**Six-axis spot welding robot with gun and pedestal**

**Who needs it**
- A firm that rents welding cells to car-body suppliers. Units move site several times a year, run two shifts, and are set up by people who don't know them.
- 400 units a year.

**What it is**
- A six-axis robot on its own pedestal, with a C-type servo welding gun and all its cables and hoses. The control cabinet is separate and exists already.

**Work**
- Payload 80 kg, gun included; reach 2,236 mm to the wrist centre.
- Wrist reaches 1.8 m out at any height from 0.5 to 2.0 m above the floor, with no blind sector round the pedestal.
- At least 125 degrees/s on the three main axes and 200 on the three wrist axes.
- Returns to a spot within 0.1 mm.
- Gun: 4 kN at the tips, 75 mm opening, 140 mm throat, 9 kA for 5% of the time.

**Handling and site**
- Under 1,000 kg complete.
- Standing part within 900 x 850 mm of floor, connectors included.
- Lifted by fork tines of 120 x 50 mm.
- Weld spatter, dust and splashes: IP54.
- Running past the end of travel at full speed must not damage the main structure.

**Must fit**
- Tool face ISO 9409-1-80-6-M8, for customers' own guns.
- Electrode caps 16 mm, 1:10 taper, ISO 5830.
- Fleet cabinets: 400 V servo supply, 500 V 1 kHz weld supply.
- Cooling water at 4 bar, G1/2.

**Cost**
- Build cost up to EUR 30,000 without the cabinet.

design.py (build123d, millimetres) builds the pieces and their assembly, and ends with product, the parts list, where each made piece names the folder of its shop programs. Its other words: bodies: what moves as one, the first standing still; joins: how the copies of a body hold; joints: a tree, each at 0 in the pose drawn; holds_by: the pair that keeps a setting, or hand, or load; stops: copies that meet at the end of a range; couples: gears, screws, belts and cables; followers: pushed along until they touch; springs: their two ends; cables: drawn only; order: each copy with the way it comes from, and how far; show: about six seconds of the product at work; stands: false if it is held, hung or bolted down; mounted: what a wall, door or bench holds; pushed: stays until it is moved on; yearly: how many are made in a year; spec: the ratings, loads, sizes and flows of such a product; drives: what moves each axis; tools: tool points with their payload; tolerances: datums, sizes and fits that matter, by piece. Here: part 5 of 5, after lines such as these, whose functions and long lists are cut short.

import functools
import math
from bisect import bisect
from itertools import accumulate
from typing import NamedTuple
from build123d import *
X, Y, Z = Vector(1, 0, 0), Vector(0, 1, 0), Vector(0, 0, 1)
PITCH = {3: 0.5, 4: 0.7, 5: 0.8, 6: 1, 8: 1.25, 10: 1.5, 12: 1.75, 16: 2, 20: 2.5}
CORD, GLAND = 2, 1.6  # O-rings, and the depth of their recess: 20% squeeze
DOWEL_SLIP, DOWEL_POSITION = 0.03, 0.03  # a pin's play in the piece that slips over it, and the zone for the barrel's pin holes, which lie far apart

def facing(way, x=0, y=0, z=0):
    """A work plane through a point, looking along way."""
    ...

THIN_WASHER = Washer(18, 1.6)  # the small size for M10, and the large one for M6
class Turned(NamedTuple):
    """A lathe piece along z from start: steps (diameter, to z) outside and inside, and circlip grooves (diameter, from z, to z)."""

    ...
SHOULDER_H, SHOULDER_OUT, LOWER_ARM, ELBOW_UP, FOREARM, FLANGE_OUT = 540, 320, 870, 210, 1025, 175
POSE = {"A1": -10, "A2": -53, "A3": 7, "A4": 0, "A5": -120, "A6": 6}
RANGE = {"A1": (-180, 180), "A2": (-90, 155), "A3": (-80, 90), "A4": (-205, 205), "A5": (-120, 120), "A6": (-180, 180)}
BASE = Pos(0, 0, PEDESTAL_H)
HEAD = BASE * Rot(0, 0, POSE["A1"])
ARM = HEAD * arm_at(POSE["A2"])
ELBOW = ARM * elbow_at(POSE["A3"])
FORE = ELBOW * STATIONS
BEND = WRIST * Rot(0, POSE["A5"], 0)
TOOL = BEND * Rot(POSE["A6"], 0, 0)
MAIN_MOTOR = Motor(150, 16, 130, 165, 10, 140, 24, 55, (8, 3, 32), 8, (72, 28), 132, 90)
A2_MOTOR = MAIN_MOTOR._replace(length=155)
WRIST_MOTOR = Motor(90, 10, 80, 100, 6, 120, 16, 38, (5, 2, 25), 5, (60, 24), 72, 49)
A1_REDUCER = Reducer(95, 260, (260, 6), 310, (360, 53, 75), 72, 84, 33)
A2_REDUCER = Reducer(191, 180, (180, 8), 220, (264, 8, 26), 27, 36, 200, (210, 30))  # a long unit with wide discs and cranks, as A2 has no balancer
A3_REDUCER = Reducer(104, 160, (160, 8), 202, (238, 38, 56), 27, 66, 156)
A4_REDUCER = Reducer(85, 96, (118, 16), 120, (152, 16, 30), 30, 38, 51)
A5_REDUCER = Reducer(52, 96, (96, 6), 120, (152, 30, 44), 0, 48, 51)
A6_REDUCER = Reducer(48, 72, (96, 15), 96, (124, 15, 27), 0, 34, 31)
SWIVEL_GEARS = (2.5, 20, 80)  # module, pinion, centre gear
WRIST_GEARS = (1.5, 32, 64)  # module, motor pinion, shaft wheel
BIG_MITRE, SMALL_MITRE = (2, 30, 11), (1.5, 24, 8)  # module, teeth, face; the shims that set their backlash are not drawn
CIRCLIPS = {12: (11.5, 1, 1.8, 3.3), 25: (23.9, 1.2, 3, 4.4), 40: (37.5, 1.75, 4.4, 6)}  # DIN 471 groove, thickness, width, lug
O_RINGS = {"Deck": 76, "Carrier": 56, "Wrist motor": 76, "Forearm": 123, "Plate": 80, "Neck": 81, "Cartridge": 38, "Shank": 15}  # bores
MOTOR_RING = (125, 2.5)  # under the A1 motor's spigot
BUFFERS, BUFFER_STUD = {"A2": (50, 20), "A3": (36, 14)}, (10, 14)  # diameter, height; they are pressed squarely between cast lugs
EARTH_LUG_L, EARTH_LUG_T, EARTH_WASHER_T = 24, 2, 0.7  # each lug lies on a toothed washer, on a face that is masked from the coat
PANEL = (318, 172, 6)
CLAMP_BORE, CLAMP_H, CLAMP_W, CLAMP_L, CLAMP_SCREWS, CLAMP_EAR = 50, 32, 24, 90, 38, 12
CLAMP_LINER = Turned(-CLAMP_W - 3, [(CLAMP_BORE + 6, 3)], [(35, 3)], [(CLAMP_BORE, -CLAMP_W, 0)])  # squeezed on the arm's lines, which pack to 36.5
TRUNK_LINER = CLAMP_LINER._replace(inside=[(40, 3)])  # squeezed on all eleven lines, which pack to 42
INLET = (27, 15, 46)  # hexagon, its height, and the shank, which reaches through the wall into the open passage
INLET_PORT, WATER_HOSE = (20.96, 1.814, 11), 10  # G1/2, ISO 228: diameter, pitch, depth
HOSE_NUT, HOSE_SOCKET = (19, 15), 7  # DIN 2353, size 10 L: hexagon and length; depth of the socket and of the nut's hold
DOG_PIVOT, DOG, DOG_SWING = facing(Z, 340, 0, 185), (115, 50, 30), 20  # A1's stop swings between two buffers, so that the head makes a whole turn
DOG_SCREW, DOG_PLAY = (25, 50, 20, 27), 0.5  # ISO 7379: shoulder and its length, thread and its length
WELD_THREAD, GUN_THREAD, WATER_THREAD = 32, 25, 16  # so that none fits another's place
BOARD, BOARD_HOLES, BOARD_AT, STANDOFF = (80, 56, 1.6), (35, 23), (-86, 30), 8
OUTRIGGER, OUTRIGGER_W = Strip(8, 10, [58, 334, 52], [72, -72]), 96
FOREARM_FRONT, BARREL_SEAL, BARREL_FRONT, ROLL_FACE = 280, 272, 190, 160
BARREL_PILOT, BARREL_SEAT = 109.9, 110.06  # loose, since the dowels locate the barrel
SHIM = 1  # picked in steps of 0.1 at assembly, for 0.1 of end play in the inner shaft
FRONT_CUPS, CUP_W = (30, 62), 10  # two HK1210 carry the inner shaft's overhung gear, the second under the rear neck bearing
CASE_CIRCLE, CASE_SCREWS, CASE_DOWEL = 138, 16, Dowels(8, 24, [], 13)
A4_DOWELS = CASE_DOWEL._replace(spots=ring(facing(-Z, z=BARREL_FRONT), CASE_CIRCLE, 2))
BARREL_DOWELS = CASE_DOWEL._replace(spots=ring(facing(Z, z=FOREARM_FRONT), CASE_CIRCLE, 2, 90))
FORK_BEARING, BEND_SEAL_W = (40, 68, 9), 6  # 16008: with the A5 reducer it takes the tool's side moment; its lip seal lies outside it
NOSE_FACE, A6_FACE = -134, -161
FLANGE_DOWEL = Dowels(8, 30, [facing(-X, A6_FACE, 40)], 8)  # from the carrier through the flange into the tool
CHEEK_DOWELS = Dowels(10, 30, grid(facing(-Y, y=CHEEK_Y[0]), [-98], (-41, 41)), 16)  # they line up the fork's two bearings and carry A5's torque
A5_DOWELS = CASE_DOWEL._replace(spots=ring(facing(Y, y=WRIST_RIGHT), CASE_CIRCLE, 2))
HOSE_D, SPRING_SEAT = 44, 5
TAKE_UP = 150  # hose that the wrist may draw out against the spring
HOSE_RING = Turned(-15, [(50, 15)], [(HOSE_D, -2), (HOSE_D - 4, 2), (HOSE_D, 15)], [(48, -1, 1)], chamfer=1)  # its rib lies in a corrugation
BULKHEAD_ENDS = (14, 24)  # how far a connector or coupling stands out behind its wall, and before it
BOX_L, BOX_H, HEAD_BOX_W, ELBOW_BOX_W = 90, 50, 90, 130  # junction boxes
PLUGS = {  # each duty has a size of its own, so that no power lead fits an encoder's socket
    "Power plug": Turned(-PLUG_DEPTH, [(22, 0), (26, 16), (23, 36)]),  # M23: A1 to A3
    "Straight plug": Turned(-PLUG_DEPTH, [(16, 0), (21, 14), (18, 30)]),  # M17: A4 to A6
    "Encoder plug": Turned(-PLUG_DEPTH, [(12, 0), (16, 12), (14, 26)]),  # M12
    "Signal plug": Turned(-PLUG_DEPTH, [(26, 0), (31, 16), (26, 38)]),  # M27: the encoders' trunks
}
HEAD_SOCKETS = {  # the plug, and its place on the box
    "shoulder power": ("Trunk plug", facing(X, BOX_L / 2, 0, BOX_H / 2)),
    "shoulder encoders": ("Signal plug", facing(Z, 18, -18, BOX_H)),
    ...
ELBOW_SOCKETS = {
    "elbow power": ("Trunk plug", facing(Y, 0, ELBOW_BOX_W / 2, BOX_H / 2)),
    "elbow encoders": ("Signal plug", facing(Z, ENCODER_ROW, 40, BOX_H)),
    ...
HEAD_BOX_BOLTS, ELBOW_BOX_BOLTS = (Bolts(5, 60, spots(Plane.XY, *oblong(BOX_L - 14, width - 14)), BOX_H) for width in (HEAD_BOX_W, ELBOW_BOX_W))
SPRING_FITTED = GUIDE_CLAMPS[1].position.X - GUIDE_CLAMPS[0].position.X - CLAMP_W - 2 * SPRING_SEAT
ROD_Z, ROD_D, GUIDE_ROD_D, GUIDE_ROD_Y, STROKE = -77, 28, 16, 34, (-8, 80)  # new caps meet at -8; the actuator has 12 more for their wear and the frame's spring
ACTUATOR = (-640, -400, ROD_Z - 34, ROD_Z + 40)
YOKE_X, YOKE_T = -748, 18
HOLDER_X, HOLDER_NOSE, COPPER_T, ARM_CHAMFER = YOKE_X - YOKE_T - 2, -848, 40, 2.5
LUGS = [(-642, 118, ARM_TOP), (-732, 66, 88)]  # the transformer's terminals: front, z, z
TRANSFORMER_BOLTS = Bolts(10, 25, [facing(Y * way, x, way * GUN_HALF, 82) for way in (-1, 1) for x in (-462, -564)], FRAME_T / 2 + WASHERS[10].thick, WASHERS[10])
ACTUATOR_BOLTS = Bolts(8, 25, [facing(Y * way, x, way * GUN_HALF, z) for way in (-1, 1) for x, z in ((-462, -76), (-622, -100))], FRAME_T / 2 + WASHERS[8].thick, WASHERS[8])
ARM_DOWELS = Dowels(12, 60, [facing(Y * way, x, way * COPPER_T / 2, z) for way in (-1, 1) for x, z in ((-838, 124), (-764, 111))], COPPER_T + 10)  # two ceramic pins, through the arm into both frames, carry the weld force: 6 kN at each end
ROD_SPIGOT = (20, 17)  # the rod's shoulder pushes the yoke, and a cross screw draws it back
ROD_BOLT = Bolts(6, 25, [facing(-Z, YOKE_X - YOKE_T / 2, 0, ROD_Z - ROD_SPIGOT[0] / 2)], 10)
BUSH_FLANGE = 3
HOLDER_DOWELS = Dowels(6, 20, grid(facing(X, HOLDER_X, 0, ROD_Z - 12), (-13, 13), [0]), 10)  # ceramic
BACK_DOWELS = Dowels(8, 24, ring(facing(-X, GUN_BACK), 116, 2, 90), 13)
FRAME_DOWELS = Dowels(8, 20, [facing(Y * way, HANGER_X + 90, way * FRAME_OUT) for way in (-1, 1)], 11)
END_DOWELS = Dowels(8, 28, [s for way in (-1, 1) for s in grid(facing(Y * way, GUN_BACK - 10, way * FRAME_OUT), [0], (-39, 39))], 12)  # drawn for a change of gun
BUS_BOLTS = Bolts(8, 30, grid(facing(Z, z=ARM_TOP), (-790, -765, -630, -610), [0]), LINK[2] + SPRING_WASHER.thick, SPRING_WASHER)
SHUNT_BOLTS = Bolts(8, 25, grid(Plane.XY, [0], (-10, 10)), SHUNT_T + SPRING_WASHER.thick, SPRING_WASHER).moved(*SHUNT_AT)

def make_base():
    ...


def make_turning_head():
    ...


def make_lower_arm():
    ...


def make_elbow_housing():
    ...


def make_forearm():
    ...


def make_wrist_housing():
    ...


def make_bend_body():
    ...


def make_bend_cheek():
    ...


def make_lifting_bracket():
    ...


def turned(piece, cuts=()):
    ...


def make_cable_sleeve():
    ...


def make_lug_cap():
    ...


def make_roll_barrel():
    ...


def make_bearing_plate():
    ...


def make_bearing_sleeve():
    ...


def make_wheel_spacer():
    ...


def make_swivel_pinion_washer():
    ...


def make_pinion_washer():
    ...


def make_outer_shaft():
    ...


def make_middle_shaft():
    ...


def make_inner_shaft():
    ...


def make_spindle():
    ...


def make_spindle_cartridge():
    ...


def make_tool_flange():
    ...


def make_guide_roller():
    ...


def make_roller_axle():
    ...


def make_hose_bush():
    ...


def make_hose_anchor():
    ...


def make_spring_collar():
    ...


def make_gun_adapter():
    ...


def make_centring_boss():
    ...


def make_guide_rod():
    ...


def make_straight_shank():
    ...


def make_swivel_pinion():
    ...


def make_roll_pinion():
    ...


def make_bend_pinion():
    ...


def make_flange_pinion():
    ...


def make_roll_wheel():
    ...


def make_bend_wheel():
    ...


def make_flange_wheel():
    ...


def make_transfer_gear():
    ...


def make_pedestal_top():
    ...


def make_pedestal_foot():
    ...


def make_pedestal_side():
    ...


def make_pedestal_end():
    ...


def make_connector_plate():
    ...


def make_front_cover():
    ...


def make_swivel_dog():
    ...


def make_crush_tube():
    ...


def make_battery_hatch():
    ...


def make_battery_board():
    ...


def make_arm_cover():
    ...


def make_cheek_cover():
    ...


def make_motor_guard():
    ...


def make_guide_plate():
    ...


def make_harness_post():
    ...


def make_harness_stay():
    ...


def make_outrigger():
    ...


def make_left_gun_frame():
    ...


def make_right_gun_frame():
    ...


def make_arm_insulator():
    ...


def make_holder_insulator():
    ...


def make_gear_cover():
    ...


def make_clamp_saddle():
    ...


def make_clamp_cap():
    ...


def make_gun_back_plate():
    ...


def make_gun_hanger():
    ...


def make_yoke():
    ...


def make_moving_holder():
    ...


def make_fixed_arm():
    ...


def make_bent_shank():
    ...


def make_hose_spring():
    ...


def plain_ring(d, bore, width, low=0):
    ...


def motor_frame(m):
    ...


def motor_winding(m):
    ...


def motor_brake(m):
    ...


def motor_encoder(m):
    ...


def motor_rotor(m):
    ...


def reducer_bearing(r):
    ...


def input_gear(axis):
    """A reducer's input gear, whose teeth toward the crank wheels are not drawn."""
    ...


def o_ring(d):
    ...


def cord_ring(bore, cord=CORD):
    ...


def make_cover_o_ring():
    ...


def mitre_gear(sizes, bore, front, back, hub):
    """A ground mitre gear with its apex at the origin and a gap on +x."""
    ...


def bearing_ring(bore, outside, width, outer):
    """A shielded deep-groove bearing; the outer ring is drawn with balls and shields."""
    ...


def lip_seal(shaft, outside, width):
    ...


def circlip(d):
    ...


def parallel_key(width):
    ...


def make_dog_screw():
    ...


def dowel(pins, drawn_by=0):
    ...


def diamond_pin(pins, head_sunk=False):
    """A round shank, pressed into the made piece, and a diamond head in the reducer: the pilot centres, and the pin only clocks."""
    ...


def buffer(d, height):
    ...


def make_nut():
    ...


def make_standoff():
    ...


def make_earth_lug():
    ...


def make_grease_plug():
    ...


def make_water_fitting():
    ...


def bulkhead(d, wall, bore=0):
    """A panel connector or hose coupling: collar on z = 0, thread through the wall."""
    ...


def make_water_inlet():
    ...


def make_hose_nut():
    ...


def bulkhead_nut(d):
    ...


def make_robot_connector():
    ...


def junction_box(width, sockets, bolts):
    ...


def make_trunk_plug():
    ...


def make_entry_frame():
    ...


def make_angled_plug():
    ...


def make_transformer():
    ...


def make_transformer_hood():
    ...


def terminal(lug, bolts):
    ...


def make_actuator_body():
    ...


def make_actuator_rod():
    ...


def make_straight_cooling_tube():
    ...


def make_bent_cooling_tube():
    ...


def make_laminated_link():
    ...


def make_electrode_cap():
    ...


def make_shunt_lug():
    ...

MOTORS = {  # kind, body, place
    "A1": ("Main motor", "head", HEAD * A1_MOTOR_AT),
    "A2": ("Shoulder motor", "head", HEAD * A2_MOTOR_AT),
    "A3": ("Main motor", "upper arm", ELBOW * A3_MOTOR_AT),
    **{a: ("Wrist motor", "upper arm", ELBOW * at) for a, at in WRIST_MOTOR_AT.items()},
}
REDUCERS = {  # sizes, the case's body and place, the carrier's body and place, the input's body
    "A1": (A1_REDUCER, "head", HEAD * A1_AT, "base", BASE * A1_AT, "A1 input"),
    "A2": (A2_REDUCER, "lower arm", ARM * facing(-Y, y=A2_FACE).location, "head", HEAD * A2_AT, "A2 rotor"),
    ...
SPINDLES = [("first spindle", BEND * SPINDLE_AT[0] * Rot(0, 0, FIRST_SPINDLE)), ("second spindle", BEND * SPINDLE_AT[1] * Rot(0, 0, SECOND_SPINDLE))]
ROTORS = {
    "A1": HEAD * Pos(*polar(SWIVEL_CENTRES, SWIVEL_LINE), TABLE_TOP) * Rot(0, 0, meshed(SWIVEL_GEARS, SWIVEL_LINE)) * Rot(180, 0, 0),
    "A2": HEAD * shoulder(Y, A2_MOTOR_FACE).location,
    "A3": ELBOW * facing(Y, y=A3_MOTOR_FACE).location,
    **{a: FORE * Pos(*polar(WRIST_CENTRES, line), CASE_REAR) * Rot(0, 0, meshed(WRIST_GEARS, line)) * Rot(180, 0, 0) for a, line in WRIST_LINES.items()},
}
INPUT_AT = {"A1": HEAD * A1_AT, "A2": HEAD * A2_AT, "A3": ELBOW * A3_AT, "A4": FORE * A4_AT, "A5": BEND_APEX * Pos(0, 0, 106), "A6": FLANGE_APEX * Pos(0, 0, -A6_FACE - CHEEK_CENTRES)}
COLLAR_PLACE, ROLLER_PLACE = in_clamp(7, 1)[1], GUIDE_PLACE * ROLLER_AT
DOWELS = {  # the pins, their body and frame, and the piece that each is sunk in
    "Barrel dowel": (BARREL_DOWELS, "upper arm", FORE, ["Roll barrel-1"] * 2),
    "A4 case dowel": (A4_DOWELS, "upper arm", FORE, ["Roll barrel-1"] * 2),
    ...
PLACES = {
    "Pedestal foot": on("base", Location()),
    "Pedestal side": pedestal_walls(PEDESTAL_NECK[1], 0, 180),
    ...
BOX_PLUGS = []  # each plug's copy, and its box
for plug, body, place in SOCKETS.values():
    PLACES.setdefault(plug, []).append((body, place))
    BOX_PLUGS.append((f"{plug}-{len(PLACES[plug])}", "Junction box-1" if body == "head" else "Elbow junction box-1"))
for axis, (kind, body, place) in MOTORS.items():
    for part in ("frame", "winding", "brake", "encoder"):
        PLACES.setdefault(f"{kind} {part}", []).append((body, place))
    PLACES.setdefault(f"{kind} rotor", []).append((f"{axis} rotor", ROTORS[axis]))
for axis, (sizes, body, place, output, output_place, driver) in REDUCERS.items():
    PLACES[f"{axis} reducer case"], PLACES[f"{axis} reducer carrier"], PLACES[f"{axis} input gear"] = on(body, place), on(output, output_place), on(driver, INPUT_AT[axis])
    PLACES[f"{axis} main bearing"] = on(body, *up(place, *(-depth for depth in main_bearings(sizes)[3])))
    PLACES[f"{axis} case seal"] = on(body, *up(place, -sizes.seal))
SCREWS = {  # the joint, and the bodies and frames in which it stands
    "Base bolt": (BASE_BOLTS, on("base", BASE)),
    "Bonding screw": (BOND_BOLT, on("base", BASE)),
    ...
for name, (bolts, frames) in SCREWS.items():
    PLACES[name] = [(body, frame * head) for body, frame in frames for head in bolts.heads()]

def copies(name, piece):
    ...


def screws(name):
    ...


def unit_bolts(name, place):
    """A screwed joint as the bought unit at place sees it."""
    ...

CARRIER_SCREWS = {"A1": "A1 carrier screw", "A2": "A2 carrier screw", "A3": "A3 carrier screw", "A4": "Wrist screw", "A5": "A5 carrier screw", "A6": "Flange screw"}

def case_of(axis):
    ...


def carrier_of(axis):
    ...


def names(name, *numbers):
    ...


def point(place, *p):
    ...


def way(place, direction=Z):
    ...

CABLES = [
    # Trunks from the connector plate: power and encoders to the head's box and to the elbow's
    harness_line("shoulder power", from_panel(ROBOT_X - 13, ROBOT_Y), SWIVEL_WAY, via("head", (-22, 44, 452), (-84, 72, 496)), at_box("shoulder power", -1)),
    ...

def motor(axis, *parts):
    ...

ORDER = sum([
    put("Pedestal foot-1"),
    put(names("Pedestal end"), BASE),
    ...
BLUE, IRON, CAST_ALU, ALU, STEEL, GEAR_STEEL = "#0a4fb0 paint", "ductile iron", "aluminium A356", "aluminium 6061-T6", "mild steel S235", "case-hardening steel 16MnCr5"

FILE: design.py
MADE = [
    (STEEL, "#eeeeee paint", ["Pedestal foot", "Pedestal side", "Pedestal end", "Pedestal top"]),
    (IRON, BLUE, ["Base", "Turning head", "Lower arm", "Elbow housing"]),
    (IRON, "#cf9f58 paint", ["Lifting bracket"]),
    (CAST_ALU, BLUE, ["Forearm", "Wrist housing", "Bend body", "Bend cheek"]),  # heat treated to T6 before they are milled
    (ALU, BLUE, ["Roll barrel", "Gear cover"]),
    (STEEL, BLUE, ["Connector plate", "Battery hatch", "Arm cover", "Cheek cover", "Lug cap", "Front cover"]),
    ("alloy steel 42CrMo4", BLUE, ["Swivel dog"]),
    ("structural steel S355", BLUE, ["Crush tube"]),
    (STEEL, "black paint", ["Harness post", "Harness stay", "Motor guard"]),
    (STEEL, "zinc steel", ["Guide plate", "Outrigger", "Swivel pinion washer", "Pinion washer"]),
    ("steel C45", "steel", ["Cable sleeve", "Bearing plate", "Bearing sleeve", "Wheel spacer", "Spindle cartridge"]),
    ("steel C45", "blackened steel", ["Tool flange", "Roller axle"]),
    ("alloy steel 42CrMo4", "steel", ["Outer shaft", "Middle shaft", "Spindle"]),
    ("hardened shaft steel", "ground steel", ["Inner shaft", "Guide rod"]),
    (GEAR_STEEL, "steel", ["Swivel pinion", "Roll pinion", "Bend pinion", "Flange pinion", "Roll wheel", "Bend wheel", "Flange wheel", "Transfer gear"]),
    (ALU, "aluminium", ["Clamp saddle", "Clamp cap", "Centring boss", "Yoke"]),
    (ALU, "black paint", ["Gun adapter", "Gun back plate"]),
    (ALU, "#0a84c8 paint", ["Gun hanger"]),
    (ALU, "#9aa6b6 paint", ["Left gun frame", "Right gun frame"]),
    ("copper", "copper", ["Fixed arm", "Moving holder", "Straight shank", "Bent shank"]),
    ("phenolic laminate", "brown plastic", ["Arm insulator", "Holder insulator"]),
    (ALU, "#12907c paint", ["Guide roller"]),
    ("acetal (POM)", "black plastic", ["Hose bush", "Hose anchor", "Spring collar"]),
    ("stainless steel 304", "stainless steel", ["Hose spring"]),
    ("FR4", "green plastic", ["Battery board"]),
]


def bought(what, finish, grams, material="steel", threads=()):
    return {"bought": what, "finish": finish, "material": material, "grams": grams, **({"threads": list(threads)} if threads else {})}


def thread(male, d, pitch, start, end, place=Location()):
    return {"male": male, "d": d, "pitch": pitch, "from": point(place, 0, 0, start), "to": point(place, 0, 0, end)}


def threads(holes):
    return [thread(False, h.tap, PITCH[h.tap], 0, -h.thread, s.location) for h in holes for s in h.spots]


def screw_piece(bolts, finish):
    size, length = bolts[:2]
    if not bolts.washer:
        return {"bought": f"ISO4762 M{size}x{length}", "finish": finish}
    d, thick, kind = bolts.washer
    return bought(f"socket head screw M{size}x{length} with captive {kind} {d} across", finish, round(size**2 * (length + 3 * size) / 160), threads=[thread(True, size, PITCH[size], -thick, -length)])


def motor_pieces(kind, sizes, what, grams):
    what = f"AC servo motor {what}, to 5,000 rpm, 400 V, with 24 V holding brake, absolute encoder and oil seal"
    shares = {"frame": ("black paint", 0.39), "winding": ("copper", 0.25), "brake": ("steel", 0.13), "encoder": ("#26282c paint", 0.03)}
    rotor = bought(what, "steel", 0.2 * grams, threads=[thread(False, sizes.end_screw, PITCH[sizes.end_screw], sizes.reach, sizes.reach - 22)])
    return {f"{kind} {part}": bought(what, finish, share * grams) for part, (finish, share) in shares.items()} | {f"{kind} rotor": rotor}


def reducer_pieces(axis, torque, grams, finish):
    sizes, _, case, _, carrier, _ = REDUCERS[axis]
    what = f"two-stage cycloidal reducer {sizes.ratio}:1, {torque} N m rated, {2.5 * torque:g} at start and stop, case {sizes.body}, with main bearings, output seal and input gear"
    return {
        f"{axis} reducer case": bought(what, finish, 0.35 * grams, threads=threads(unit_bolts("A2 case screw", case).tapped(18)) if axis == "A2" else ()),
        f"{axis} reducer carrier": bought(what, BLUE if axis in ("A4", "A6") else "steel", (0.52 if axis == "A1" else 0.59) * grams, threads=threads(unit_bolts(CARRIER_SCREWS[axis], carrier).tapped())),
        f"{axis} input gear": bought(what, "ground steel", (0.09 if axis == "A1" else 0.018) * grams),
        f"{axis} main bearing": bought(what, "bright steel", 0.02 * grams),
        f"{axis} case seal": bought(what, "black rubber", sizes.body / 80, "rubber NBR"),
    }


WELDER = "medium-frequency welding transformer 90 kVA, 500 V to 9 V, with rectifier, thermostat and water manifold"
GUN_DRIVE = "servo gun actuator 4.5 kN, 100 stroke, with motor, brake, encoder, ball screw and guide bushes"
THIN_BEARING = "thin section bearing 40 x 52 x 7, radial, 3.4 kN"
NARROW_BEARING = "deep groove ball bearing 16008, 40 x 68 x 9, 13.8 kN, static 10.2 kN"
BOUGHT = {
    **motor_pieces("Main motor", MAIN_MOTOR, "3.5 kW 22 N m", 15000),
    **motor_pieces("Shoulder motor", A2_MOTOR, "4 kW 26 N m", 17000),
    **motor_pieces("Wrist motor", WRIST_MOTOR, "1.3 kW 5.4 N m", 4600),
    **reducer_pieces("A1", 2400, 56000, "blackened steel"),
    **reducer_pieces("A2", 4400, 52000, "#0a1c50 paint"),
    **reducer_pieces("A3", 1600, 22000, BLUE),
    **reducer_pieces("A4", 450, 7500, BLUE),
    **reducer_pieces("A5", 450, 5500, BLUE),
    **reducer_pieces("A6", 240, 3300, BLUE),
    **{name: screw_piece(bolts, "zinc steel" if frames[0][0] in ("gun", "electrode") or name in ("Bracket screw", "Main motor screw", "Clamp screw", "Long clamp screw", "Earth screw", "Bonding screw") else "blackened steel") for name, (bolts, frames) in SCREWS.items()},
    "Dog screw": bought("shoulder screw ISO 7379 25 x 50, M20", "blackened steel", 370, threads=[thread(True, DOG_SCREW[2], PITCH[DOG_SCREW[2]], 0, -DOG_SCREW[3])]),
    "Base washer": {"bought": "ISO7089 M20"},
    "Arm washer": {"bought": "ISO7089 M10"},

    "Arm nut": bought("all-metal high lock nut ISO 7042 M10, class 12, proof load 67 kN", "zinc steel", 12, threads=[thread(False, 10, PITCH[10], 0, 10)]),
    "Insulating bush": bought("flanged insulating bush M6, flange 18 x 3, glass-epoxy", "brown plastic", 2, "FR4"),
    "Earth washer": bought("toothed lock washer DIN 6797 A 6.4", "zinc steel", 0.4, "spring steel"),
    "Earth lug": bought("ring cable lug M6 for up to 16 mm2, tinned copper", "tin", 6, "copper"),
    **{name: {"bought": f"ISO2338 {pins.d}x{pins.length}"} for name, (pins, *_) in DOWELS.items() if name in ("Cheek dowel", "Back plate dowel", "Frame dowel")},
    "Barrel dowel": bought("dowel pin ISO 8734 8 x 24, hardened", "ground steel", 9),
    **{name: bought("diamond locating dowel pin 8 x 24, shank m6, head e7, hardened", "ground steel", 8) for name in ("A4 case dowel", "A5 case dowel")},
    "Flange dowel": bought("diamond locating dowel pin 8 x 30, shank m6, head e7, hardened", "ground steel", 11),
    "Arm dowel": bought("insulating dowel pin 12 x 60, zirconia", "white ceramic", 40, "ceramic"),
    "Hanger end dowel": bought("pull dowel pin ISO 8735 8 x 28, hardened", "ground steel", 10),
    "Holder dowel": bought("insulating dowel pin 6 x 20, zirconia", "white ceramic", 3, "ceramic"),
    **{f"{kind} bearing {ring} ring": {"bought": what} for kind, what in (("Neck", "BEARING 6005"), ("Small", "BEARING 6001")) for ring in ("outer", "inner")},
    "Thin bearing outer ring": bought(THIN_BEARING, "ground steel", 19, "bearing steel"),
    "Thin bearing inner ring": bought(THIN_BEARING, "ground steel", 13, "bearing steel"),
    "Fork bearing outer ring": bought(NARROW_BEARING, "ground steel", 85, "bearing steel"),
    "Fork bearing inner ring": bought(NARROW_BEARING, "ground steel", 45, "bearing steel"),
    "Needle bearing": bought("drawn cup needle bearing HK1210, 12 x 16 x 10", "bright steel", 5, "bearing steel"),
    "Large needle bearing": bought("drawn cup needle bearing HK2520, 25 x 32 x 20", "bright steel", 33, "bearing steel"),
    "Inner shaft seal": bought("lip seal for needle cups G 12 x 16 x 3, NBR", "black rubber", 1, "rubber NBR"),
    "Middle shaft seal": bought("lip seal for needle cups G 25 x 32 x 4, NBR", "black rubber", 2, "rubber NBR"),
    "Neck seal": bought("rotary shaft seal 28 x 40 x 7, type A, nbr", "black rubber", 10, "rubber"),
    "Shim": bought("shim ring 12 x 18 x 1, steel, DIN 988", "bright steel", 1.1),
    "Thrust washer": bought("PTFE-faced thrust washer 12 x 24 x 1", "bronze", 3, "phosphor bronze"),
    "Sleeve seal": bought("rotary shaft seal 70 x 90 x 10, type A, nbr", "black rubber", 50, "rubber"),
    "Input seal": bought("rotary shaft seal 40 x 62 x 7, type A, fkm", "black rubber", 27, "rubber FKM"),
    "Shaft seal": bought("rotary shaft seal 45 x 62 x 8, type A, nbr", "black rubber", 25, "rubber"),
    **{f"{kind} circlip": bought(f"shaft circlip DIN 471 {d} x {CIRCLIPS[d][1]}", "blackened spring steel", grams, "spring steel") | {"flexible": True} for kind, d, grams in (("Small", 12, 0.5), ("Middle", 25, 1.8), ("Large", 40, 6))},
    **{f"{kind} circlip": bought(f"snap ring for bores SB {d}, without lugs", "blackened spring steel", 4, "spring steel") | {"flexible": True} for kind, d in (("Sleeve", 47), ("Plate", 52))},
    "Small key": bought("square-ended parallel key DIN6885 B 4 x 4 x 12, steel C45", "bright steel", 1.4, "steel C45"),
    "Large key": bought("square-ended parallel key DIN6885 B 5 x 5 x 12, steel C45", "bright steel", 2.1, "steel C45"),
    "Large mitre gear": bought("ground mitre gear, module 2, 30 teeth, bore finished to 25 with a 5 mm keyway", "ground steel", 170, GEAR_STEEL),
    "Small mitre gear": bought("ground mitre gear, module 1.5, 24 teeth, bore finished to 12 with two 4 mm keyways", "ground steel", 50, GEAR_STEEL),
    "Grease plug": bought("taper screw plug DIN906 M10x1, steel, hexagon socket 5", BLUE, 3.9, STEEL, [thread(True, 10, 1, 0, -8) | {"taper": "1:16"}]),
    "Bend seal": bought("lip seal with dust lip, form AS, 40 x 68 x 6, NBR", "black rubber", 28, "rubber NBR"),
    **{f"{name} O-ring": {"bought": f"ORING {bore}x{CORD}"} for name, bore in O_RINGS.items()},
    "Motor O-ring": {"bought": f"ORING {MOTOR_RING[0]}x{MOTOR_RING[1]}"},
    "Cover O-ring": bought("O-ring 140 x 2, NBR, stretched 2% on an oval spigot", "black rubber", 2, "rubber NBR"),
    **{f"{kind} cooling tube": bought("PTFE cooling tube 5 x 4, ends cut at 45 degrees", "white plastic", 2, "PTFE") | {"flexible": True} for kind in ("Straight", "Bent")},
    "Clamp liner": bought("split rubber clamp liner 50 x 35, flanged", "black rubber", 38, "rubber EPDM"),
    "Trunk liner": bought("split rubber clamp liner 50 x 40, flanged", "black rubber", 28, "rubber EPDM"),
    "Hose ring": bought("two-shell wear ring for 44 mm corrugated hose", "black plastic", 14, "PA6"),
    "Water fitting": bought("push-in water fitting M10x1, 8 mm tube", "nickel", 16, "brass", [thread(True, 10, 1, 0, -7)]),
    **{name: bought("polyurethane stop buffer {} x {} on a steel plate with M10 stud".format(*BUFFERS[axis]), "#0a1c50 plastic", grams, "TPU", [thread(True, BUFFER_STUD[0], PITCH[BUFFER_STUD[0]], 0, -BUFFER_STUD[1])]) for name, axis, grams in (("Shoulder buffer", "A2", 85), ("Stop buffer", "A3", 40))},
    "Robot connector": bought("heavy-duty panel connector size 24 B, 9 poles 500 V 40 A, 12 poles 10 A, 50 signal poles and earth", "grey paint", 420, "aluminium A380"),
    "Round connector": bought("keyed, insulated weld connector M32, two poles and earth, 630 V 80 A", "black plastic", 140, "PA6", [thread(True, WELD_THREAD, 1.5, 0, -17)]),
    "Gun connector": bought("keyed hybrid servo connector M25, 630 V 14 A, with brake and signal poles", "black plastic", 70, "PA6", [thread(True, GUN_THREAD, 1.5, 0, -17)]),
    "Gun connector nut": bought("lock nut M25x1.5", "nickel", 14, "brass", [thread(False, GUN_THREAD, 1.5, 0, 5)]),
    "Entry frame": bought("split cable entry frame size 24, IP54, with gasket and nine slit grommets", "black plastic", 130, "PA6"),
    "Connector nut": bought("lock nut M32x1.5", "nickel", 18, "brass", [thread(False, 32, 1.5, 0, 5)]),
    "Water inlet": bought("long bulkhead water inlet, G1/2 female to M16x1.5 for 10 mm hose, 10 bar", "nickel", 100, "brass", [thread(True, WATER_THREAD, 1.5, 0, -INLET[2]), thread(False, *INLET_PORT[:2], INLET[1], INLET[1] - INLET_PORT[2])]),
    "Bulkhead coupling": bought("bulkhead water coupling M16 for 10 mm hose, 10 bar", "nickel", 55, "brass", [thread(True, WATER_THREAD, 1.5, 0, -OUTRIGGER.thickness - BULKHEAD_ENDS[0]), thread(True, WATER_THREAD, 1.5, 10, BULKHEAD_ENDS[1])]),
    "Hose nut": bought("union nut M16x1.5 with ferrule and support sleeve for 10 mm hose", "nickel", 20, "brass", [thread(False, WATER_THREAD, 1.5, 0, HOSE_SOCKET)]),
    "Coupling nut": bought("lock nut M16x1.5", "nickel", 9, "brass", [thread(False, 16, 1.5, 0, 5)]),
    "Standoff": bought("brass board pillar M3, 8 high, with stud", "brass", 2, "brass", [thread(True, 3, 0.5, 0, -6), thread(False, 3, 0.5, STANDOFF, 2)]),
    "Junction box": bought("harness junction box with six keyed sockets, 500 V 40 A", "black plastic", 350, "PA6"),
    "Elbow junction box": bought("harness junction box with ten keyed sockets, 500 V 40 A", "black plastic", 520, "PA6"),
    "Trunk plug": bought("keyed heavy-duty plug size 10 B with hood and gland, 6 poles 690 V 40 A, 12 poles 400 V 10 A, and earth", "black paint", 260, "aluminium A380"),
    "Signal plug": bought("keyed signal plug M27, 26 poles, shielded, 150 V 7 A", "black plastic", 70, "PA6"),
    "Power plug": bought("keyed straight power plug M23, 630 V 30 A, three phases, brake pair and earth", "black plastic", 60, "PA6"),
    "Angled plug": bought("keyed angled motor plug M23, 630 V 30 A, power and brake", "nickel", 130, "zinc"),
    "Straight plug": bought("keyed straight power plug M17, 630 V 14 A, three phases, brake pair and earth", "black plastic", 30, "PA6"),
    "Encoder plug": bought("encoder plug M12, A-coded, 8 poles, shielded, 30 V 2 A", "black plastic", 15, "PA6"),
    "Transformer": bought(WELDER, "#d0d2d0 paint", 14500, threads=threads(TRANSFORMER_BOLTS.tapped())),
    "Transformer hood": bought(WELDER, "black plastic", 300, "PA6"),
    "Upper terminal": bought(WELDER, "copper", 400, "copper", threads(BUS_BOLTS.some(2, 4).tapped())),
    "Lower terminal": bought(WELDER, "copper", 900, "copper", threads(SHUNT_BOLTS.some(2, 4).tapped())),
    "Actuator body": bought(GUN_DRIVE, "#c4c7cc paint", 8000, ALU, threads(ACTUATOR_BOLTS.tapped())),
    "Actuator rod": bought(GUN_DRIVE, "chrome", 1000, threads=threads(ROD_BOLT.tapped(ROD_SPIGOT[0]))),
    "Laminated link": bought("laminated flexible copper link, 430 mm2 of 0.2 foils, press-welded ends", "copper", 810, "copper"),
    "Shunt lug": bought("pressed end of a stranded copper shunt, 4 x 70 mm2", "copper", 88, "copper"),
    "Insulating sleeve": bought("insulating sleeve 14 x 10.4 x 40", "brown plastic", 4, "phenolic laminate"),
    "Electrode cap": bought("male electrode cap 16 with 1:10 taper, CuCrZr, ISO 5830", "copper", 28, "copper"),
}


def axis_joint(name, parent, child, place, direction):
    return {"name": name, "type": "hinge", "on": parent, "moves": child, "at": point(place, 0, 0, 0), "axis": way(place, direction), "range": [end - POSE[name] for end in RANGE[name]]}


def end_stops(axis, *pairs):
    return [{"joint": axis, "at": end - POSE[axis], "between": pair} for end, pair in zip(RANGE[axis], pairs)]


def spin_joint(body, parent, place):
    return {"name": body, "type": "hinge", "on": parent, "moves": body, "at": point(place, 0, 0, 0), "axis": way(place)}


def couple(follows, drive, ratio, *between, **more):
    return {"follows": follows, "drive": drive, "ratio": ratio, "between": list(between), **more}


def reduced(axis, sign):
    return couple(REDUCERS[axis][5], axis, sign * REDUCERS[axis][0].ratio, f"{axis} input gear-1", f"{axis} reducer carrier-1", unit=True)


def drive(axis, rated, peak, speed, **more):
    return {"joint": axis, "by": motor(axis, "frame", "rotor"), "rated": rated, "peak": peak, "speed": speed, "brake": True, **more}


if __name__ == "__main__":
    assembly = Compound(children=[
        *copies("Pedestal foot", make_pedestal_foot()),  # Pedestal foot
        *copies("Pedestal side", make_pedestal_side()),  # Pedestal side
        *copies("Pedestal end", make_pedestal_end()),  # Pedestal end
        *copies("Pedestal top", make_pedestal_top()),  # Pedestal top
        *copies("Base", make_base()),  # Base
        *copies("Turning head", make_turning_head()),  # Turning head
        *copies("Lower arm", make_lower_arm()),  # Lower arm
        *copies("Elbow housing", make_elbow_housing()),  # Elbow housing
        *copies("Lifting bracket", make_lifting_bracket()),  # Lifting bracket
        *copies("Forearm", make_forearm()),  # Forearm
        *copies("Wrist housing", make_wrist_housing()),  # Wrist housing
        *copies("Bend body", make_bend_body()),  # Bend body
        *copies("Bend cheek", make_bend_cheek()),  # Bend cheek
        *copies("Roll barrel", make_roll_barrel()),  # Roll barrel
        *copies("Gear cover", make_gear_cover()),  # Gear cover
        *copies("Connector plate", make_connector_plate()),  # Connector plate
        *copies("Battery hatch", make_battery_hatch()),  # Battery hatch
        *copies("Arm cover", make_arm_cover()),  # Arm cover
        *copies("Cheek cover", make_cheek_cover()),  # Cheek cover
        *copies("Lug cap", make_lug_cap()),  # Lug cap
        *copies("Front cover", make_front_cover()),  # Front cover
        *copies("Swivel dog", make_swivel_dog()),  # Swivel dog
        *copies("Crush tube", make_crush_tube()),  # Crush tube
        *copies("Harness post", make_harness_post()),  # Harness post
        *copies("Harness stay", make_harness_stay()),  # Harness stay
        *copies("Motor guard", make_motor_guard()),  # Motor guard
        *copies("Guide plate", make_guide_plate()),  # Guide plate
        *copies("Outrigger", make_outrigger()),  # Outrigger
        *copies("Swivel pinion washer", make_swivel_pinion_washer()),  # Swivel pinion washer
        *copies("Pinion washer", make_pinion_washer()),  # Pinion washer
        *copies("Cable sleeve", make_cable_sleeve()),  # Cable sleeve
        *copies("Bearing plate", make_bearing_plate()),  # Bearing plate
        *copies("Bearing sleeve", make_bearing_sleeve()),  # Bearing sleeve
        *copies("Wheel spacer", make_wheel_spacer()),  # Wheel spacer
        *copies("Spindle cartridge", make_spindle_cartridge()),  # Spindle cartridge
        *copies("Tool flange", make_tool_flange()),  # Tool flange
        *copies("Outer shaft", make_outer_shaft()),  # Outer shaft
        *copies("Middle shaft", make_middle_shaft()),  # Middle shaft
        *copies("Spindle", make_spindle()),  # Spindle
        *copies("Inner shaft", make_inner_shaft()),  # Inner shaft
        *copies("Guide rod", make_guide_rod()),  # Guide rod
        *copies("Swivel pinion", make_swivel_pinion()),  # Swivel pinion
        *copies("Roll pinion", make_roll_pinion()),  # Roll pinion
        *copies("Bend pinion", make_bend_pinion()),  # Bend pinion
        *copies("Flange pinion", make_flange_pinion()),  # Flange pinion
        *copies("Roll wheel", make_roll_wheel()),  # Roll wheel
        *copies("Bend wheel", make_bend_wheel()),  # Bend wheel
        *copies("Flange wheel", make_flange_wheel()),  # Flange wheel
        *copies("Transfer gear", make_transfer_gear()),  # Transfer gear
        *copies("Clamp saddle", make_clamp_saddle()),  # Clamp saddle
        *copies("Clamp cap", make_clamp_cap()),  # Clamp cap
        *copies("Centring boss", make_centring_boss()),  # Centring boss
        *copies("Yoke", make_yoke()),  # Yoke
        *copies("Gun adapter", make_gun_adapter()),  # Gun adapter
        *copies("Gun back plate", make_gun_back_plate()),  # Gun back plate
        *copies("Gun hanger", make_gun_hanger()),  # Gun hanger
        *copies("Left gun frame", make_left_gun_frame()),  # Left gun frame
        *copies("Right gun frame", make_right_gun_frame()),  # Right gun frame
        *copies("Fixed arm", make_fixed_arm()),  # Fixed arm
        *copies("Moving holder", make_moving_holder()),  # Moving holder
        *copies("Straight shank", make_straight_shank()),  # Straight shank
        *copies("Bent shank", make_bent_shank()),  # Bent shank
        *copies("Arm insulator", make_arm_insulator()),  # Arm insulator
        *copies("Holder insulator", make_holder_insulator()),  # Holder insulator
        *copies("Guide roller", make_guide_roller()),  # Guide roller
        *copies("Roller axle", make_roller_axle()),  # Roller axle
        *copies("Hose bush", make_hose_bush()),  # Hose bush
        *copies("Hose anchor", make_hose_anchor()),  # Hose anchor
        *copies("Spring collar", make_spring_collar()),  # Spring collar
        *copies("Hose spring", make_hose_spring()),  # Hose spring
        *copies("Battery board", make_battery_board()),  # Battery board
        *copies("Main motor frame", motor_frame(MAIN_MOTOR)),  # Main motor frame
        *copies("Main motor winding", motor_winding(MAIN_MOTOR)),  # Main motor winding
        *copies("Main motor brake", motor_brake(MAIN_MOTOR)),  # Main motor brake
        *copies("Main motor encoder", motor_encoder(MAIN_MOTOR)),  # Main motor encoder
        *copies("Main motor rotor", motor_rotor(MAIN_MOTOR)),  # Main motor rotor
        *copies("Shoulder motor frame", motor_frame(A2_MOTOR)),  # Shoulder motor frame
        *copies("Shoulder motor winding", motor_winding(A2_MOTOR)),  # Shoulder motor winding
        *copies("Shoulder motor brake", motor_brake(A2_MOTOR)),  # Shoulder motor brake
        *copies("Shoulder motor encoder", motor_encoder(A2_MOTOR)),  # Shoulder motor encoder
        *copies("Shoulder motor rotor", motor_rotor(A2_MOTOR)),  # Shoulder motor rotor
        *copies("Wrist motor frame", motor_frame(WRIST_MOTOR)),  # Wrist motor frame
        *copies("Wrist motor winding", motor_winding(WRIST_MOTOR)),  # Wrist motor winding
        *copies("Wrist motor brake", motor_brake(WRIST_MOTOR)),  # Wrist motor brake
        *copies("Wrist motor encoder", motor_encoder(WRIST_MOTOR)),  # Wrist motor encoder
        *copies("Wrist motor rotor", motor_rotor(WRIST_MOTOR)),  # Wrist motor rotor
        *copies("A1 reducer case", case_of("A1")),  # A1 reducer case
        *copies("A1 reducer carrier", carrier_of("A1")),  # A1 reducer carrier
        *copies("A1 input gear", input_gear("A1")),  # A1 input gear
        *copies("A1 main bearing", reducer_bearing(A1_REDUCER)),  # A1 main bearing
        *copies("A1 case seal", o_ring(A1_REDUCER.body)),  # A1 case seal
        *copies("A2 reducer case", case_of("A2")),  # A2 reducer case
        *copies("A2 reducer carrier", carrier_of("A2")),  # A2 reducer carrier
        *copies("A2 input gear", input_gear("A2")),  # A2 input gear
        *copies("A2 main bearing", reducer_bearing(A2_REDUCER)),  # A2 main bearing
        *copies("A2 case seal", o_ring(A2_REDUCER.body)),  # A2 case seal
        *copies("A3 reducer case", case_of("A3")),  # A3 reducer case
        *copies("A3 reducer carrier", carrier_of("A3")),  # A3 reducer carrier
        *copies("A3 input gear", input_gear("A3")),  # A3 input gear
        *copies("A3 main bearing", reducer_bearing(A3_REDUCER)),  # A3 main bearing
        *copies("A3 case seal", o_ring(A3_REDUCER.body)),  # A3 case seal
        *copies("A4 reducer case", case_of("A4")),  # A4 reducer case
        *copies("A4 reducer carrier", carrier_of("A4")),  # A4 reducer carrier
        *copies("A4 input gear", input_gear("A4")),  # A4 input gear
        *copies("A4 main bearing", reducer_bearing(A4_REDUCER)),  # A4 main bearing
        *copies("A4 case seal", o_ring(A4_REDUCER.body)),  # A4 case seal
        *copies("A5 reducer case", case_of("A5")),  # A5 reducer case
        *copies("A5 reducer carrier", carrier_of("A5")),  # A5 reducer carrier
        *copies("A5 input gear", input_gear("A5")),  # A5 input gear
        *copies("A5 main bearing", reducer_bearing(A5_REDUCER)),  # A5 main bearing
        *copies("A5 case seal", o_ring(A5_REDUCER.body)),  # A5 case seal
        *copies("A6 reducer case", case_of("A6")),  # A6 reducer case
        *copies("A6 reducer carrier", carrier_of("A6")),  # A6 reducer carrier
        *copies("A6 input gear", input_gear("A6")),  # A6 input gear
        *copies("A6 main bearing", reducer_bearing(A6_REDUCER)),  # A6 main bearing
        *copies("A6 case seal", o_ring(A6_REDUCER.body)),  # A6 case seal
        *copies("Thin bearing outer ring", bearing_ring(40, 52, 7, outer=True)),  # Thin bearing outer ring
        *copies("Thin bearing inner ring", bearing_ring(40, 52, 7, outer=False)),  # Thin bearing inner ring
        *copies("Fork bearing outer ring", bearing_ring(*FORK_BEARING, outer=True)),  # Fork bearing outer ring
        *copies("Fork bearing inner ring", bearing_ring(*FORK_BEARING, outer=False)),  # Fork bearing inner ring
        *copies("Neck bearing outer ring", bearing_ring(25, 47, 12, outer=True)),  # Neck bearing outer ring
        *copies("Neck bearing inner ring", bearing_ring(25, 47, 12, outer=False)),  # Neck bearing inner ring
        *copies("Small bearing outer ring", bearing_ring(12, 28, 8, outer=True)),  # Small bearing outer ring
        *copies("Small bearing inner ring", bearing_ring(12, 28, 8, outer=False)),  # Small bearing inner ring
        *copies("Needle bearing", plain_ring(16, 12.04, CUP_W)),  # Needle bearing
        *copies("Large needle bearing", plain_ring(32, 25.04, 20)),  # Large needle bearing
        *copies("Inner shaft seal", lip_seal(12, 16, 3)),  # Inner shaft seal
        *copies("Middle shaft seal", lip_seal(25, 32, 4)),  # Middle shaft seal
        *copies("Neck seal", lip_seal(28, 40, 7)),  # Neck seal
        *copies("Shim", plain_ring(18, 12.1, SHIM)),  # Shim
        *copies("Thrust washer", plain_ring(24, 12.1, 1)),  # Thrust washer
        *copies("Sleeve seal", lip_seal(70, 90, 10)),  # Sleeve seal
        *copies("Input seal", lip_seal(40, 62, 7)),  # Input seal
        *copies("Shaft seal", lip_seal(45, 62, 8)),  # Shaft seal
        *copies("Small circlip", circlip(12)),  # Small circlip
        *copies("Middle circlip", circlip(25)),  # Middle circlip
        *copies("Large circlip", circlip(40)),  # Large circlip
        *copies("Sleeve circlip", circlip(47)),  # Sleeve circlip
        *copies("Plate circlip", circlip(52)),  # Plate circlip
        *copies("Small key", parallel_key(4)),  # Small key
        *copies("Large key", parallel_key(5)),  # Large key
        *copies("Large mitre gear", mitre_gear(BIG_MITRE, 25, 33, 50, 36)),  # Large mitre gear
        *copies("Small mitre gear", mitre_gear(SMALL_MITRE, 12, 14, 28, 20)),  # Small mitre gear
        *copies("Base washer", plain_ring(37, 21, 3)),  # Base washer
        *copies("Arm washer", plain_ring(20, 10.5, 2)),  # Arm washer
        *copies("Arm nut", make_nut()),  # Arm nut
        *copies("Insulating bush", turned(Turned(0.6 - YOKE_T, [(7.9, 0), (THIN_WASHER.d, BUSH_FLANGE)], [(6.1, BUSH_FLANGE)], chamfer=0.2))),  # Insulating bush
        *copies("Bend seal", lip_seal(*FORK_BEARING[:2], BEND_SEAL_W)),  # Bend seal
        *copies("Deck O-ring", cord_ring(O_RINGS["Deck"])),  # Deck O-ring
        *copies("Carrier O-ring", cord_ring(O_RINGS["Carrier"])),  # Carrier O-ring
        *copies("Wrist motor O-ring", cord_ring(O_RINGS["Wrist motor"])),  # Wrist motor O-ring
        *copies("Forearm O-ring", cord_ring(O_RINGS["Forearm"])),  # Forearm O-ring
        *copies("Plate O-ring", cord_ring(O_RINGS["Plate"])),  # Plate O-ring
        *copies("Neck O-ring", cord_ring(O_RINGS["Neck"])),  # Neck O-ring
        *copies("Cartridge O-ring", cord_ring(O_RINGS["Cartridge"])),  # Cartridge O-ring
        *copies("Shank O-ring", cord_ring(O_RINGS["Shank"])),  # Shank O-ring
        *copies("Motor O-ring", cord_ring(*MOTOR_RING)),  # Motor O-ring
        *copies("Cover O-ring", make_cover_o_ring()),  # Cover O-ring
        *copies("Clamp liner", turned(CLAMP_LINER)),  # Clamp liner
        *copies("Trunk liner", turned(TRUNK_LINER)),  # Trunk liner
        *copies("Hose ring", turned(HOSE_RING)),  # Hose ring
        *copies("Straight cooling tube", make_straight_cooling_tube()),  # Straight cooling tube
        *copies("Bent cooling tube", make_bent_cooling_tube()),  # Bent cooling tube
        *copies("Earth washer", plain_ring(11, 6.4, EARTH_WASHER_T)),  # Earth washer
        *copies("Earth lug", make_earth_lug()),  # Earth lug
        *copies("Flange dowel", diamond_pin(FLANGE_DOWEL, head_sunk=True)),  # Flange dowel
        *copies("Cheek dowel", dowel(CHEEK_DOWELS)),  # Cheek dowel
        *copies("Back plate dowel", dowel(BACK_DOWELS)),  # Back plate dowel
        *copies("Hanger end dowel", dowel(END_DOWELS, drawn_by=5)),  # Hanger end dowel
        *copies("Frame dowel", dowel(FRAME_DOWELS)),  # Frame dowel
        *copies("Holder dowel", dowel(HOLDER_DOWELS)),  # Holder dowel
        *copies("Arm dowel", dowel(ARM_DOWELS)),  # Arm dowel
        *copies("Barrel dowel", dowel(BARREL_DOWELS)),  # Barrel dowel
        *copies("A4 case dowel", diamond_pin(A4_DOWELS)),  # A4 case dowel
        *copies("A5 case dowel", diamond_pin(A5_DOWELS)),  # A5 case dowel
        *copies("Dog screw", make_dog_screw()),  # Dog screw
        *copies("Grease plug", make_grease_plug()),  # Grease plug
        *copies("Water fitting", make_water_fitting()),  # Water fitting
        *copies("Shoulder buffer", buffer(*BUFFERS["A2"])),  # Shoulder buffer
        *copies("Stop buffer", buffer(*BUFFERS["A3"])),  # Stop buffer
        *copies("Entry frame", make_entry_frame()),  # Entry frame
        *copies("Robot connector", make_robot_connector()),  # Robot connector
        *copies("Round connector", bulkhead(WELD_THREAD, PANEL[2])),  # Round connector
        *copies("Connector nut", bulkhead_nut(WELD_THREAD)),  # Connector nut
        *copies("Gun connector", bulkhead(GUN_THREAD, PANEL[2])),  # Gun connector
        *copies("Gun connector nut", bulkhead_nut(GUN_THREAD)),  # Gun connector nut
        *copies("Bulkhead coupling", bulkhead(WATER_THREAD, OUTRIGGER.thickness, bore=8)),  # Bulkhead coupling
        *copies("Coupling nut", bulkhead_nut(WATER_THREAD)),  # Coupling nut
        *copies("Water inlet", make_water_inlet()),  # Water inlet
        *copies("Hose nut", make_hose_nut()),  # Hose nut
        *copies("Standoff", make_standoff()),  # Standoff
        *copies("Junction box", junction_box(HEAD_BOX_W, HEAD_SOCKETS, HEAD_BOX_BOLTS)),  # Junction box
        *copies("Elbow junction box", junction_box(ELBOW_BOX_W, ELBOW_SOCKETS, ELBOW_BOX_BOLTS)),  # Elbow junction box
        *copies("Angled plug", make_angled_plug()),  # Angled plug
        *copies("Straight plug", turned(PLUGS["Straight plug"])),  # Straight plug
        *copies("Power plug", turned(PLUGS["Power plug"])),  # Power plug
        *copies("Encoder plug", turned(PLUGS["Encoder plug"])),  # Encoder plug
        *copies("Signal plug", turned(PLUGS["Signal plug"])),  # Signal plug
        *copies("Trunk plug", make_trunk_plug()),  # Trunk plug
        *copies("Transformer", make_transformer()),  # Transformer
        *copies("Transformer hood", make_transformer_hood()),  # Transformer hood
        *copies("Upper terminal", terminal(LUGS[0], BUS_BOLTS.some(2, 4))),  # Upper terminal
        *copies("Lower terminal", terminal(LUGS[1], SHUNT_BOLTS.some(2, 4))),  # Lower terminal
        *copies("Actuator body", make_actuator_body()),  # Actuator body
        *copies("Actuator rod", make_actuator_rod()),  # Actuator rod
        *copies("Laminated link", make_laminated_link()),  # Laminated link
        *copies("Shunt lug", make_shunt_lug()),  # Shunt lug
        *copies("Insulating sleeve", plain_ring(13.9, 10.4, COPPER_T)),  # Insulating sleeve
        *copies("Electrode cap", make_electrode_cap()),  # Electrode cap
        *screws("Base bolt"),  # Base bolt
        *screws("Bonding screw"),  # Bonding screw
        *screws("Stay screw"),  # Stay screw
        *screws("A1 carrier screw"),  # A1 carrier screw
        *screws("Crush tube screw"),  # Crush tube screw
        *screws("Panel screw"),  # Panel screw
        *screws("Connector screw"),  # Connector screw
        *screws("Earth screw"),  # Earth screw
        *screws("Hatch screw"),  # Hatch screw
        *screws("Board screw"),  # Board screw
        *screws("A1 case screw"),  # A1 case screw
        *screws("Main motor screw"),  # Main motor screw
        *screws("A2 carrier screw"),  # A2 carrier screw
        *screws("Lug screw"),  # Lug screw
        *screws("Bracket screw"),  # Bracket screw
        *screws("Post screw"),  # Post screw
        *screws("A2 case screw"),  # A2 case screw
        *screws("A3 carrier screw"),  # A3 carrier screw
        *screws("Arm cover screw"),  # Arm cover screw
        *screws("Front cover screw"),  # Front cover screw
        *screws("Entry screw"),  # Entry screw
        *screws("Elbow box screw"),  # Elbow box screw
        *screws("A3 case screw"),  # A3 case screw
        *screws("Wrist motor screw"),  # Wrist motor screw
        *screws("Forearm screw"),  # Forearm screw
        *screws("Outrigger screw"),  # Outrigger screw
        *screws("Guard screw"),  # Guard screw
        *screws("Barrel screw"),  # Barrel screw
        *screws("Plate screw"),  # Plate screw
        *screws("A4 case screw"),  # A4 case screw
        *screws("Guide screw"),  # Guide screw
        *screws("Roller screw"),  # Roller screw
        *screws("Wrist screw"),  # Wrist screw
        *screws("A5 case screw"),  # A5 case screw
        *screws("A5 carrier screw"),  # A5 carrier screw
        *screws("Cheek screw"),  # Cheek screw
        *screws("Cheek cover screw"),  # Cheek cover screw
        *screws("Cartridge screw"),  # Cartridge screw
        *screws("Gear cover screw"),  # Gear cover screw
        *screws("A6 case screw"),  # A6 case screw
        *screws("Flange screw"),  # Flange screw
        *screws("Clamp screw"),  # Clamp screw
        *screws("Long clamp screw"),  # Long clamp screw
        *screws("Box screw"),  # Box screw
        *screws("Swivel pinion screw"),  # Swivel pinion screw

        *screws("Roll pinion screw"),  # Roll pinion screw
        *screws("Bend pinion screw"),  # Bend pinion screw
        *screws("Flange pinion screw"),  # Flange pinion screw
        *screws("Adapter screw"),  # Adapter screw
        *screws("Back plate screw"),  # Back plate screw
        *screws("Hanger end screw"),  # Hanger end screw
        *screws("Hanger screw"),  # Hanger screw
        *screws("Boss screw"),  # Boss screw
        *screws("Transformer screw"),  # Transformer screw
        *screws("Actuator screw"),  # Actuator screw
        *screws("Arm bolt"),  # Arm bolt
        *screws("Shank screw"),  # Shank screw
        *screws("Bus bar screw"),  # Bus bar screw
        *screws("Terminal screw"),  # Terminal screw
        *screws("Yoke screw"),  # Yoke screw
        *screws("Rod screw"),  # Rod screw
        *screws("Holder screw"),  # Holder screw
        *screws("Shunt screw"),  # Shunt screw
    ])

def pinned_flange(side):
    """Tolerances on one side of the joint of barrel and forearm: its face and pilot are the datums for its pin holes."""
    holes = [{"at": point(s.location, 0, 0, 5 * side), "size": "H7", "position": DOWEL_POSITION} for s in BARREL_DOWELS.spots]
    return {"general": "ISO 2768-mK", "datums": [[CASE_CIRCLE / 2, 0, FOREARM_FRONT], [(BARREL_SEAT if side > 0 else BARREL_PILOT) / 2, 0, FOREARM_FRONT + 2]], "features": holes}


product = {
    "name": "Six-axis spot welding robot with C-type servo gun",
    "yearly": 400,
    "pieces": {name: {"folder": name.lower().replace(" ", "_"), "material": material, "finish": finish} for material, finish, group in MADE for name in group} | BOUGHT,
    "bodies": {body: [copy for name, places in PLACES.items() for copy, (owner, _) in zip(names(name), places) if owner == body] for body in dict.fromkeys(owner for places in PLACES.values() for owner, _ in places)},
    "joins": [
        *([wall, other, "weld"] for wall in names("Pedestal side") + names("Pedestal end") for other in ("Pedestal foot-1", "Pedestal top-1")),  # MAG fillet welds
        *([side, end, "weld"] for side in names("Pedestal side") for end in names("Pedestal end")),
        *([a, b, "press"] for a, b in [
            ("Cable sleeve-1", "Base-1"), ("Sleeve seal-1", "Turning head-1"), ("Input seal-1", "Turning head-1"), ("Input seal-2", "Elbow housing-1"),
            ("Shaft seal-1", "Bearing plate-1"), ("Shaft seal-2", "Roll barrel-1"), ("Bend seal-1", "Wrist housing-1"),
            ("Thin bearing outer ring-1", "Bearing plate-1"), ("Thin bearing inner ring-1", "Outer shaft-1"), ("Fork bearing outer ring-1", "Wrist housing-1"),
            *((f"Neck bearing outer ring-{n}", "Bearing sleeve-1") for n in (1, 2)),
            *((ring, "Middle shaft-1") for ring in names("Neck bearing inner ring") + names("Needle bearing")),
            *zip(names("Small bearing outer ring"), names("Spindle cartridge", 1, 1, 2, 2)),
            *((ring, "Guide roller-1") for ring in names("Small bearing outer ring", 6, 7)),
            *zip(names("Small bearing inner ring"), names("Spindle", 1, 1, 2, 2)),
            ("Large needle bearing-1", "Outer shaft-1"), ("Middle shaft seal-1", "Outer shaft-1"), ("Inner shaft seal-1", "Middle shaft-1"), ("Neck seal-1", "Bearing sleeve-1"),
            *(pair for name, (*_, hosts) in DOWELS.items() for pair in zip(names(name), hosts)),
            ("Straight cooling tube-1", "Moving holder-1"), ("Bent cooling tube-1", "Fixed arm-1"),
            # 1:10 tapers, which the weld force seats
            ("Straight shank-1", "Moving holder-1"), ("Electrode cap-1", "Straight shank-1"), ("Electrode cap-2", "Bent shank-1"),
            # The plugs are pushed on and locked by their screw rings or levers
            *zip(names("Angled plug") + names("Straight plug"), (motor(axis, "frame")[0] for axis in MOTORS)),
            *zip(names("Encoder plug"), (motor(axis, "encoder")[0] for axis in MOTORS)),
            *BOX_PLUGS,
        ]),
        ["Bent shank-1", "Fixed arm-1", "clamp"],
    ],
    "joints": [
        axis_joint("A1", "base", "head", HEAD * Pos(0, 0, 120), Z),
        axis_joint("A2", "head", "lower arm", ARM * Pos(0, -170, 0), -Y),
        axis_joint("A3", "lower arm", "upper arm", ELBOW * Pos(0, -75, 0), Y),
        axis_joint("A4", "upper arm", "wrist", FORE * Pos(0, 0, 205), Z),
        axis_joint("A5", "wrist", "bend", BEND, Y),
        axis_joint("A6", "bend", "gun", TOOL * Pos(NOSE_FACE, 0, 0), X),
        spin_joint("dog", "base", BASE * DOG_PIVOT.offset(DOG[2] / 2).location) | {"range": [-DOG_SWING, DOG_SWING]},
        {"name": "gun", "type": "slide", "on": "gun", "moves": "electrode", "at": point(TOOL, ACTUATOR[0], 0, ROD_Z), "axis": way(TOOL, X), "range": list(STROKE)},
        {"name": "take-up", "type": "slide", "on": "upper arm", "moves": "hose collar", "at": point(COLLAR_PLACE, 0, 0, -CLAMP_W / 2), "axis": way(COLLAR_PLACE), "range": [0, TAKE_UP], "holds_by": "load"},
        spin_joint("roller", "upper arm", ROLLER_PLACE * Pos(0, 0, CLAMP_H)),
        *(spin_joint(f"{axis} rotor", MOTORS[axis][1], place) for axis, place in ROTORS.items() if axis != "A2"),
        spin_joint("A2 rotor", "lower arm", ROTORS["A2"]),  # counted from the reducer's case, on whose axis it lies
        spin_joint("A1 input", "head", HEAD * facing(-Z, z=140).location),
        spin_joint("A4 shaft", "upper arm", FORE * Pos(0, 0, 748)),
        spin_joint("A5 shaft", "wrist", FORE * Pos(0, 0, 62)),
        spin_joint("A6 shaft", "wrist", FORE * Pos(0, 0, 35)),
        spin_joint("A5 input", "wrist", INPUT_AT["A5"] * Pos(0, 0, -28)),
        spin_joint("A6 input", "bend", INPUT_AT["A6"] * Pos(0, 0, -28)),
        *(spin_joint(body, "bend", place * Pos(0, 0, 52)) for body, place in SPINDLES),
    ],
    "followers": [{"joint": "dog", "between": ["Swivel dog-1", "Turning head-1"], "pushed": True}],
    "stops": [
        *({"joint": "dog", "at": end, "between": ["Swivel dog-1", buffer]} for end, buffer in zip((-DOG_SWING, DOG_SWING), names("Crush tube"))),  # where the head's lug has pushed it at either end of A1
        *end_stops("A2", ["Shoulder buffer-1", "Lower arm-1"], ["Shoulder buffer-2", "Lower arm-1"]),
        *end_stops("A3", ["Stop buffer-1", "Lower arm-1"], ["Stop buffer-2", "Elbow housing-1"]),
        {"joint": "gun", "at": STROKE[0], "between": names("Electrode cap")},
        {"joint": "gun", "at": STROKE[1], "between": ["Actuator rod-1", "Actuator body-1"]},
        *({"joint": "take-up", "at": end, "between": ["Spring collar-1", "Clamp saddle-7"]} for end in (0, TAKE_UP)),
    ],
    "springs": [{"copy": "Hose spring-1", "from": ["upper arm", point(COLLAR_PLACE, 0, 0, SPRING_SEAT + SPRING_FITTED)], "to": ["hose collar", point(COLLAR_PLACE, 0, 0, SPRING_SEAT)]}],
    # The wrist is a differential. Its shafts are counted from the link that carries their bevel gears; when A4 or A5 turns,
    # the controller turns the later motors with it, so that the later axes keep their angles.
    "couples": [
        reduced("A1", -1),
        couple("A1 rotor", "A1 input", -SWIVEL_GEARS[2] / SWIVEL_GEARS[1], "Swivel pinion-1", "A1 input gear-1"),
        couple("A2 rotor", "A2", -A2_REDUCER.ratio - 1, "A2 input gear-1", "A2 reducer carrier-1", unit=True),
        reduced("A3", -1),
        reduced("A4", 1),
        couple("A4 rotor", "A4 shaft", WRIST_GEARS[2] / WRIST_GEARS[1], "Roll pinion-1", "Roll wheel-1"),
        reduced("A5", 1),
        couple("A5 shaft", "A5 input", -1, "Large mitre gear-1", "Large mitre gear-2"),
        couple("A5 rotor", "A5 shaft", WRIST_GEARS[2] / WRIST_GEARS[1], "Bend pinion-1", "Bend wheel-1"),
        reduced("A6", 1),
        couple("second spindle", "A6 input", -1, "Small mitre gear-2", "Small mitre gear-4"),
        couple("first spindle", "second spindle", -1, "Transfer gear-1", "Transfer gear-2"),
        couple("A6 shaft", "first spindle", -1, "Small mitre gear-3", "Small mitre gear-1"),
        couple("A6 rotor", "A6 shaft", WRIST_GEARS[2] / WRIST_GEARS[1], "Flange pinion-1", "Flange wheel-1"),
    ],
    # Rated: the motor's lasting torque through the gearing. The peak is held within the reducer's limit for starting and stopping;
    # a reducer's own rating is the mean over the work cycle that gives it 6,000 hours.
    "drives": [
        drive("A1", 2300, 5700, 170),  # 22 N m x 132 x 0.8
        drive("A2", 4340, 6750, 140),  # 26 N m x 201 x 0.83
        drive("A3", 2850, 4000, 160),
        drive("A4", 440, 970, 230),  # 5.4 N m x 102 x 0.8
        drive("A5", 440, 970, 230, **{"with": "A4"}),
        drive("A6", 240, 430, 350, **{"with": "A5"}),  # 5.4 N m x 62 x 0.72, the peak held to what its keys bear; it turns with A4 too
        {"joint": "gun", "by": ["Actuator body-1", "Actuator rod-1"], "rated": 3000, "peak": 4500, "speed": 300, "brake": True},
    ],
    # The rated load at the flange. The gun is part of it, and carries nothing more
    "tools": [{"on": "Tool flange-1", "at": point(TOOL, -FLANGE_OUT, 0, 0), "payload_kg": 80}],
    # Rails, all from the cabinets, which hold their breakers and overload trips, through the connector plate:
    #   servo power, 400 V three-phase from one inverter an axis: A1 16 A (39 peak), A2 19 A (29), A3 16 A (22), A4 to A6 3.5 A (9), gun 4 A (12);
    #     A1 to A3 are wound for 1.4 N m/A and have cores of 2 mm2; A1's peak lasts 0.6 s, which its 30 A plugs bear
    #   brakes, 24 V DC, 5 A in all, one safety output an axis, in each motor's power lead; they close without current
    #   encoders, 5 V DC, 1 A, serial; with the supply off, 3.4 V from the battery board's 3.6 V pack keeps their turns
    #   weld supply, 500 V 1 kHz from the weld timer, with earth: 180 A for 10 kA at the caps, 6% of the time; cooling water, 4 bar, flow and return
    # A1 and A2: robot connector, power and encoder trunks, the head's junction box, a power and an encoder lead to each motor.
    # A3 to A6: the same by the elbow's junction box. Of a trunk plug's 18 poles and earth the head's uses 9 and the elbow's 17: A1 to A4 on
    # the 40 A poles, A5, A6 and the brakes on the 10 A ones. Each encoder has 6 poles of a signal plug.
    # Gun motor, its brake and encoder, and the transformer's thermostat (to the weld timer's input): gun connector, outrigger, hose.
    # The stop buttons are on the cabinet and pendant: they cut inverters and brakes.
    "cables": CABLES,
    "order": ORDER,
    "tolerances": {"Forearm": pinned_flange(1), "Roll barrel": pinned_flange(-1)},
    "show": [
        {"move": {"gun": 70}, "seconds": 0.4},
        {"move": {"A1": 35, "A2": 60, "A3": -15, "A4": 25, "A5": 55, "A6": -60}, "seconds": 1.5},
        {"move": {"gun": STROKE[0]}, "seconds": 0.4},
        {"move": {"gun": 50}, "seconds": 0.4},
        {"move": {"A1": -20, "A2": 72, "A3": 5, "A4": -40, "A5": 75, "A6": 45}, "seconds": 1.3},
        {"move": {"gun": STROKE[0]}, "seconds": 0.4},
        {"move": {"gun": 50}, "seconds": 0.4},
        {"move": {"A1": 0, "A2": 0, "A3": 0, "A4": 0, "A5": 0, "A6": 0, "gun": 0}, "seconds": 1.5},
    ],
    "stands": False,
    "mounted": ["Pedestal foot-1"],
    "spec": {
        "grams": 630000 + 190000 + 55000 + 25000,
        "ip": 54,  # the gear rooms have O-rings and lip seals; the dry covers are bedded on sealant, which is not drawn
        "flows": [{"of": "water", "bar": 4, **{end: point(place, 0, 0, 3) for end, (_, place) in zip(("in", "out"), PLACES["Water fitting"][k:])}} for k in (0, 2)],
    },
}
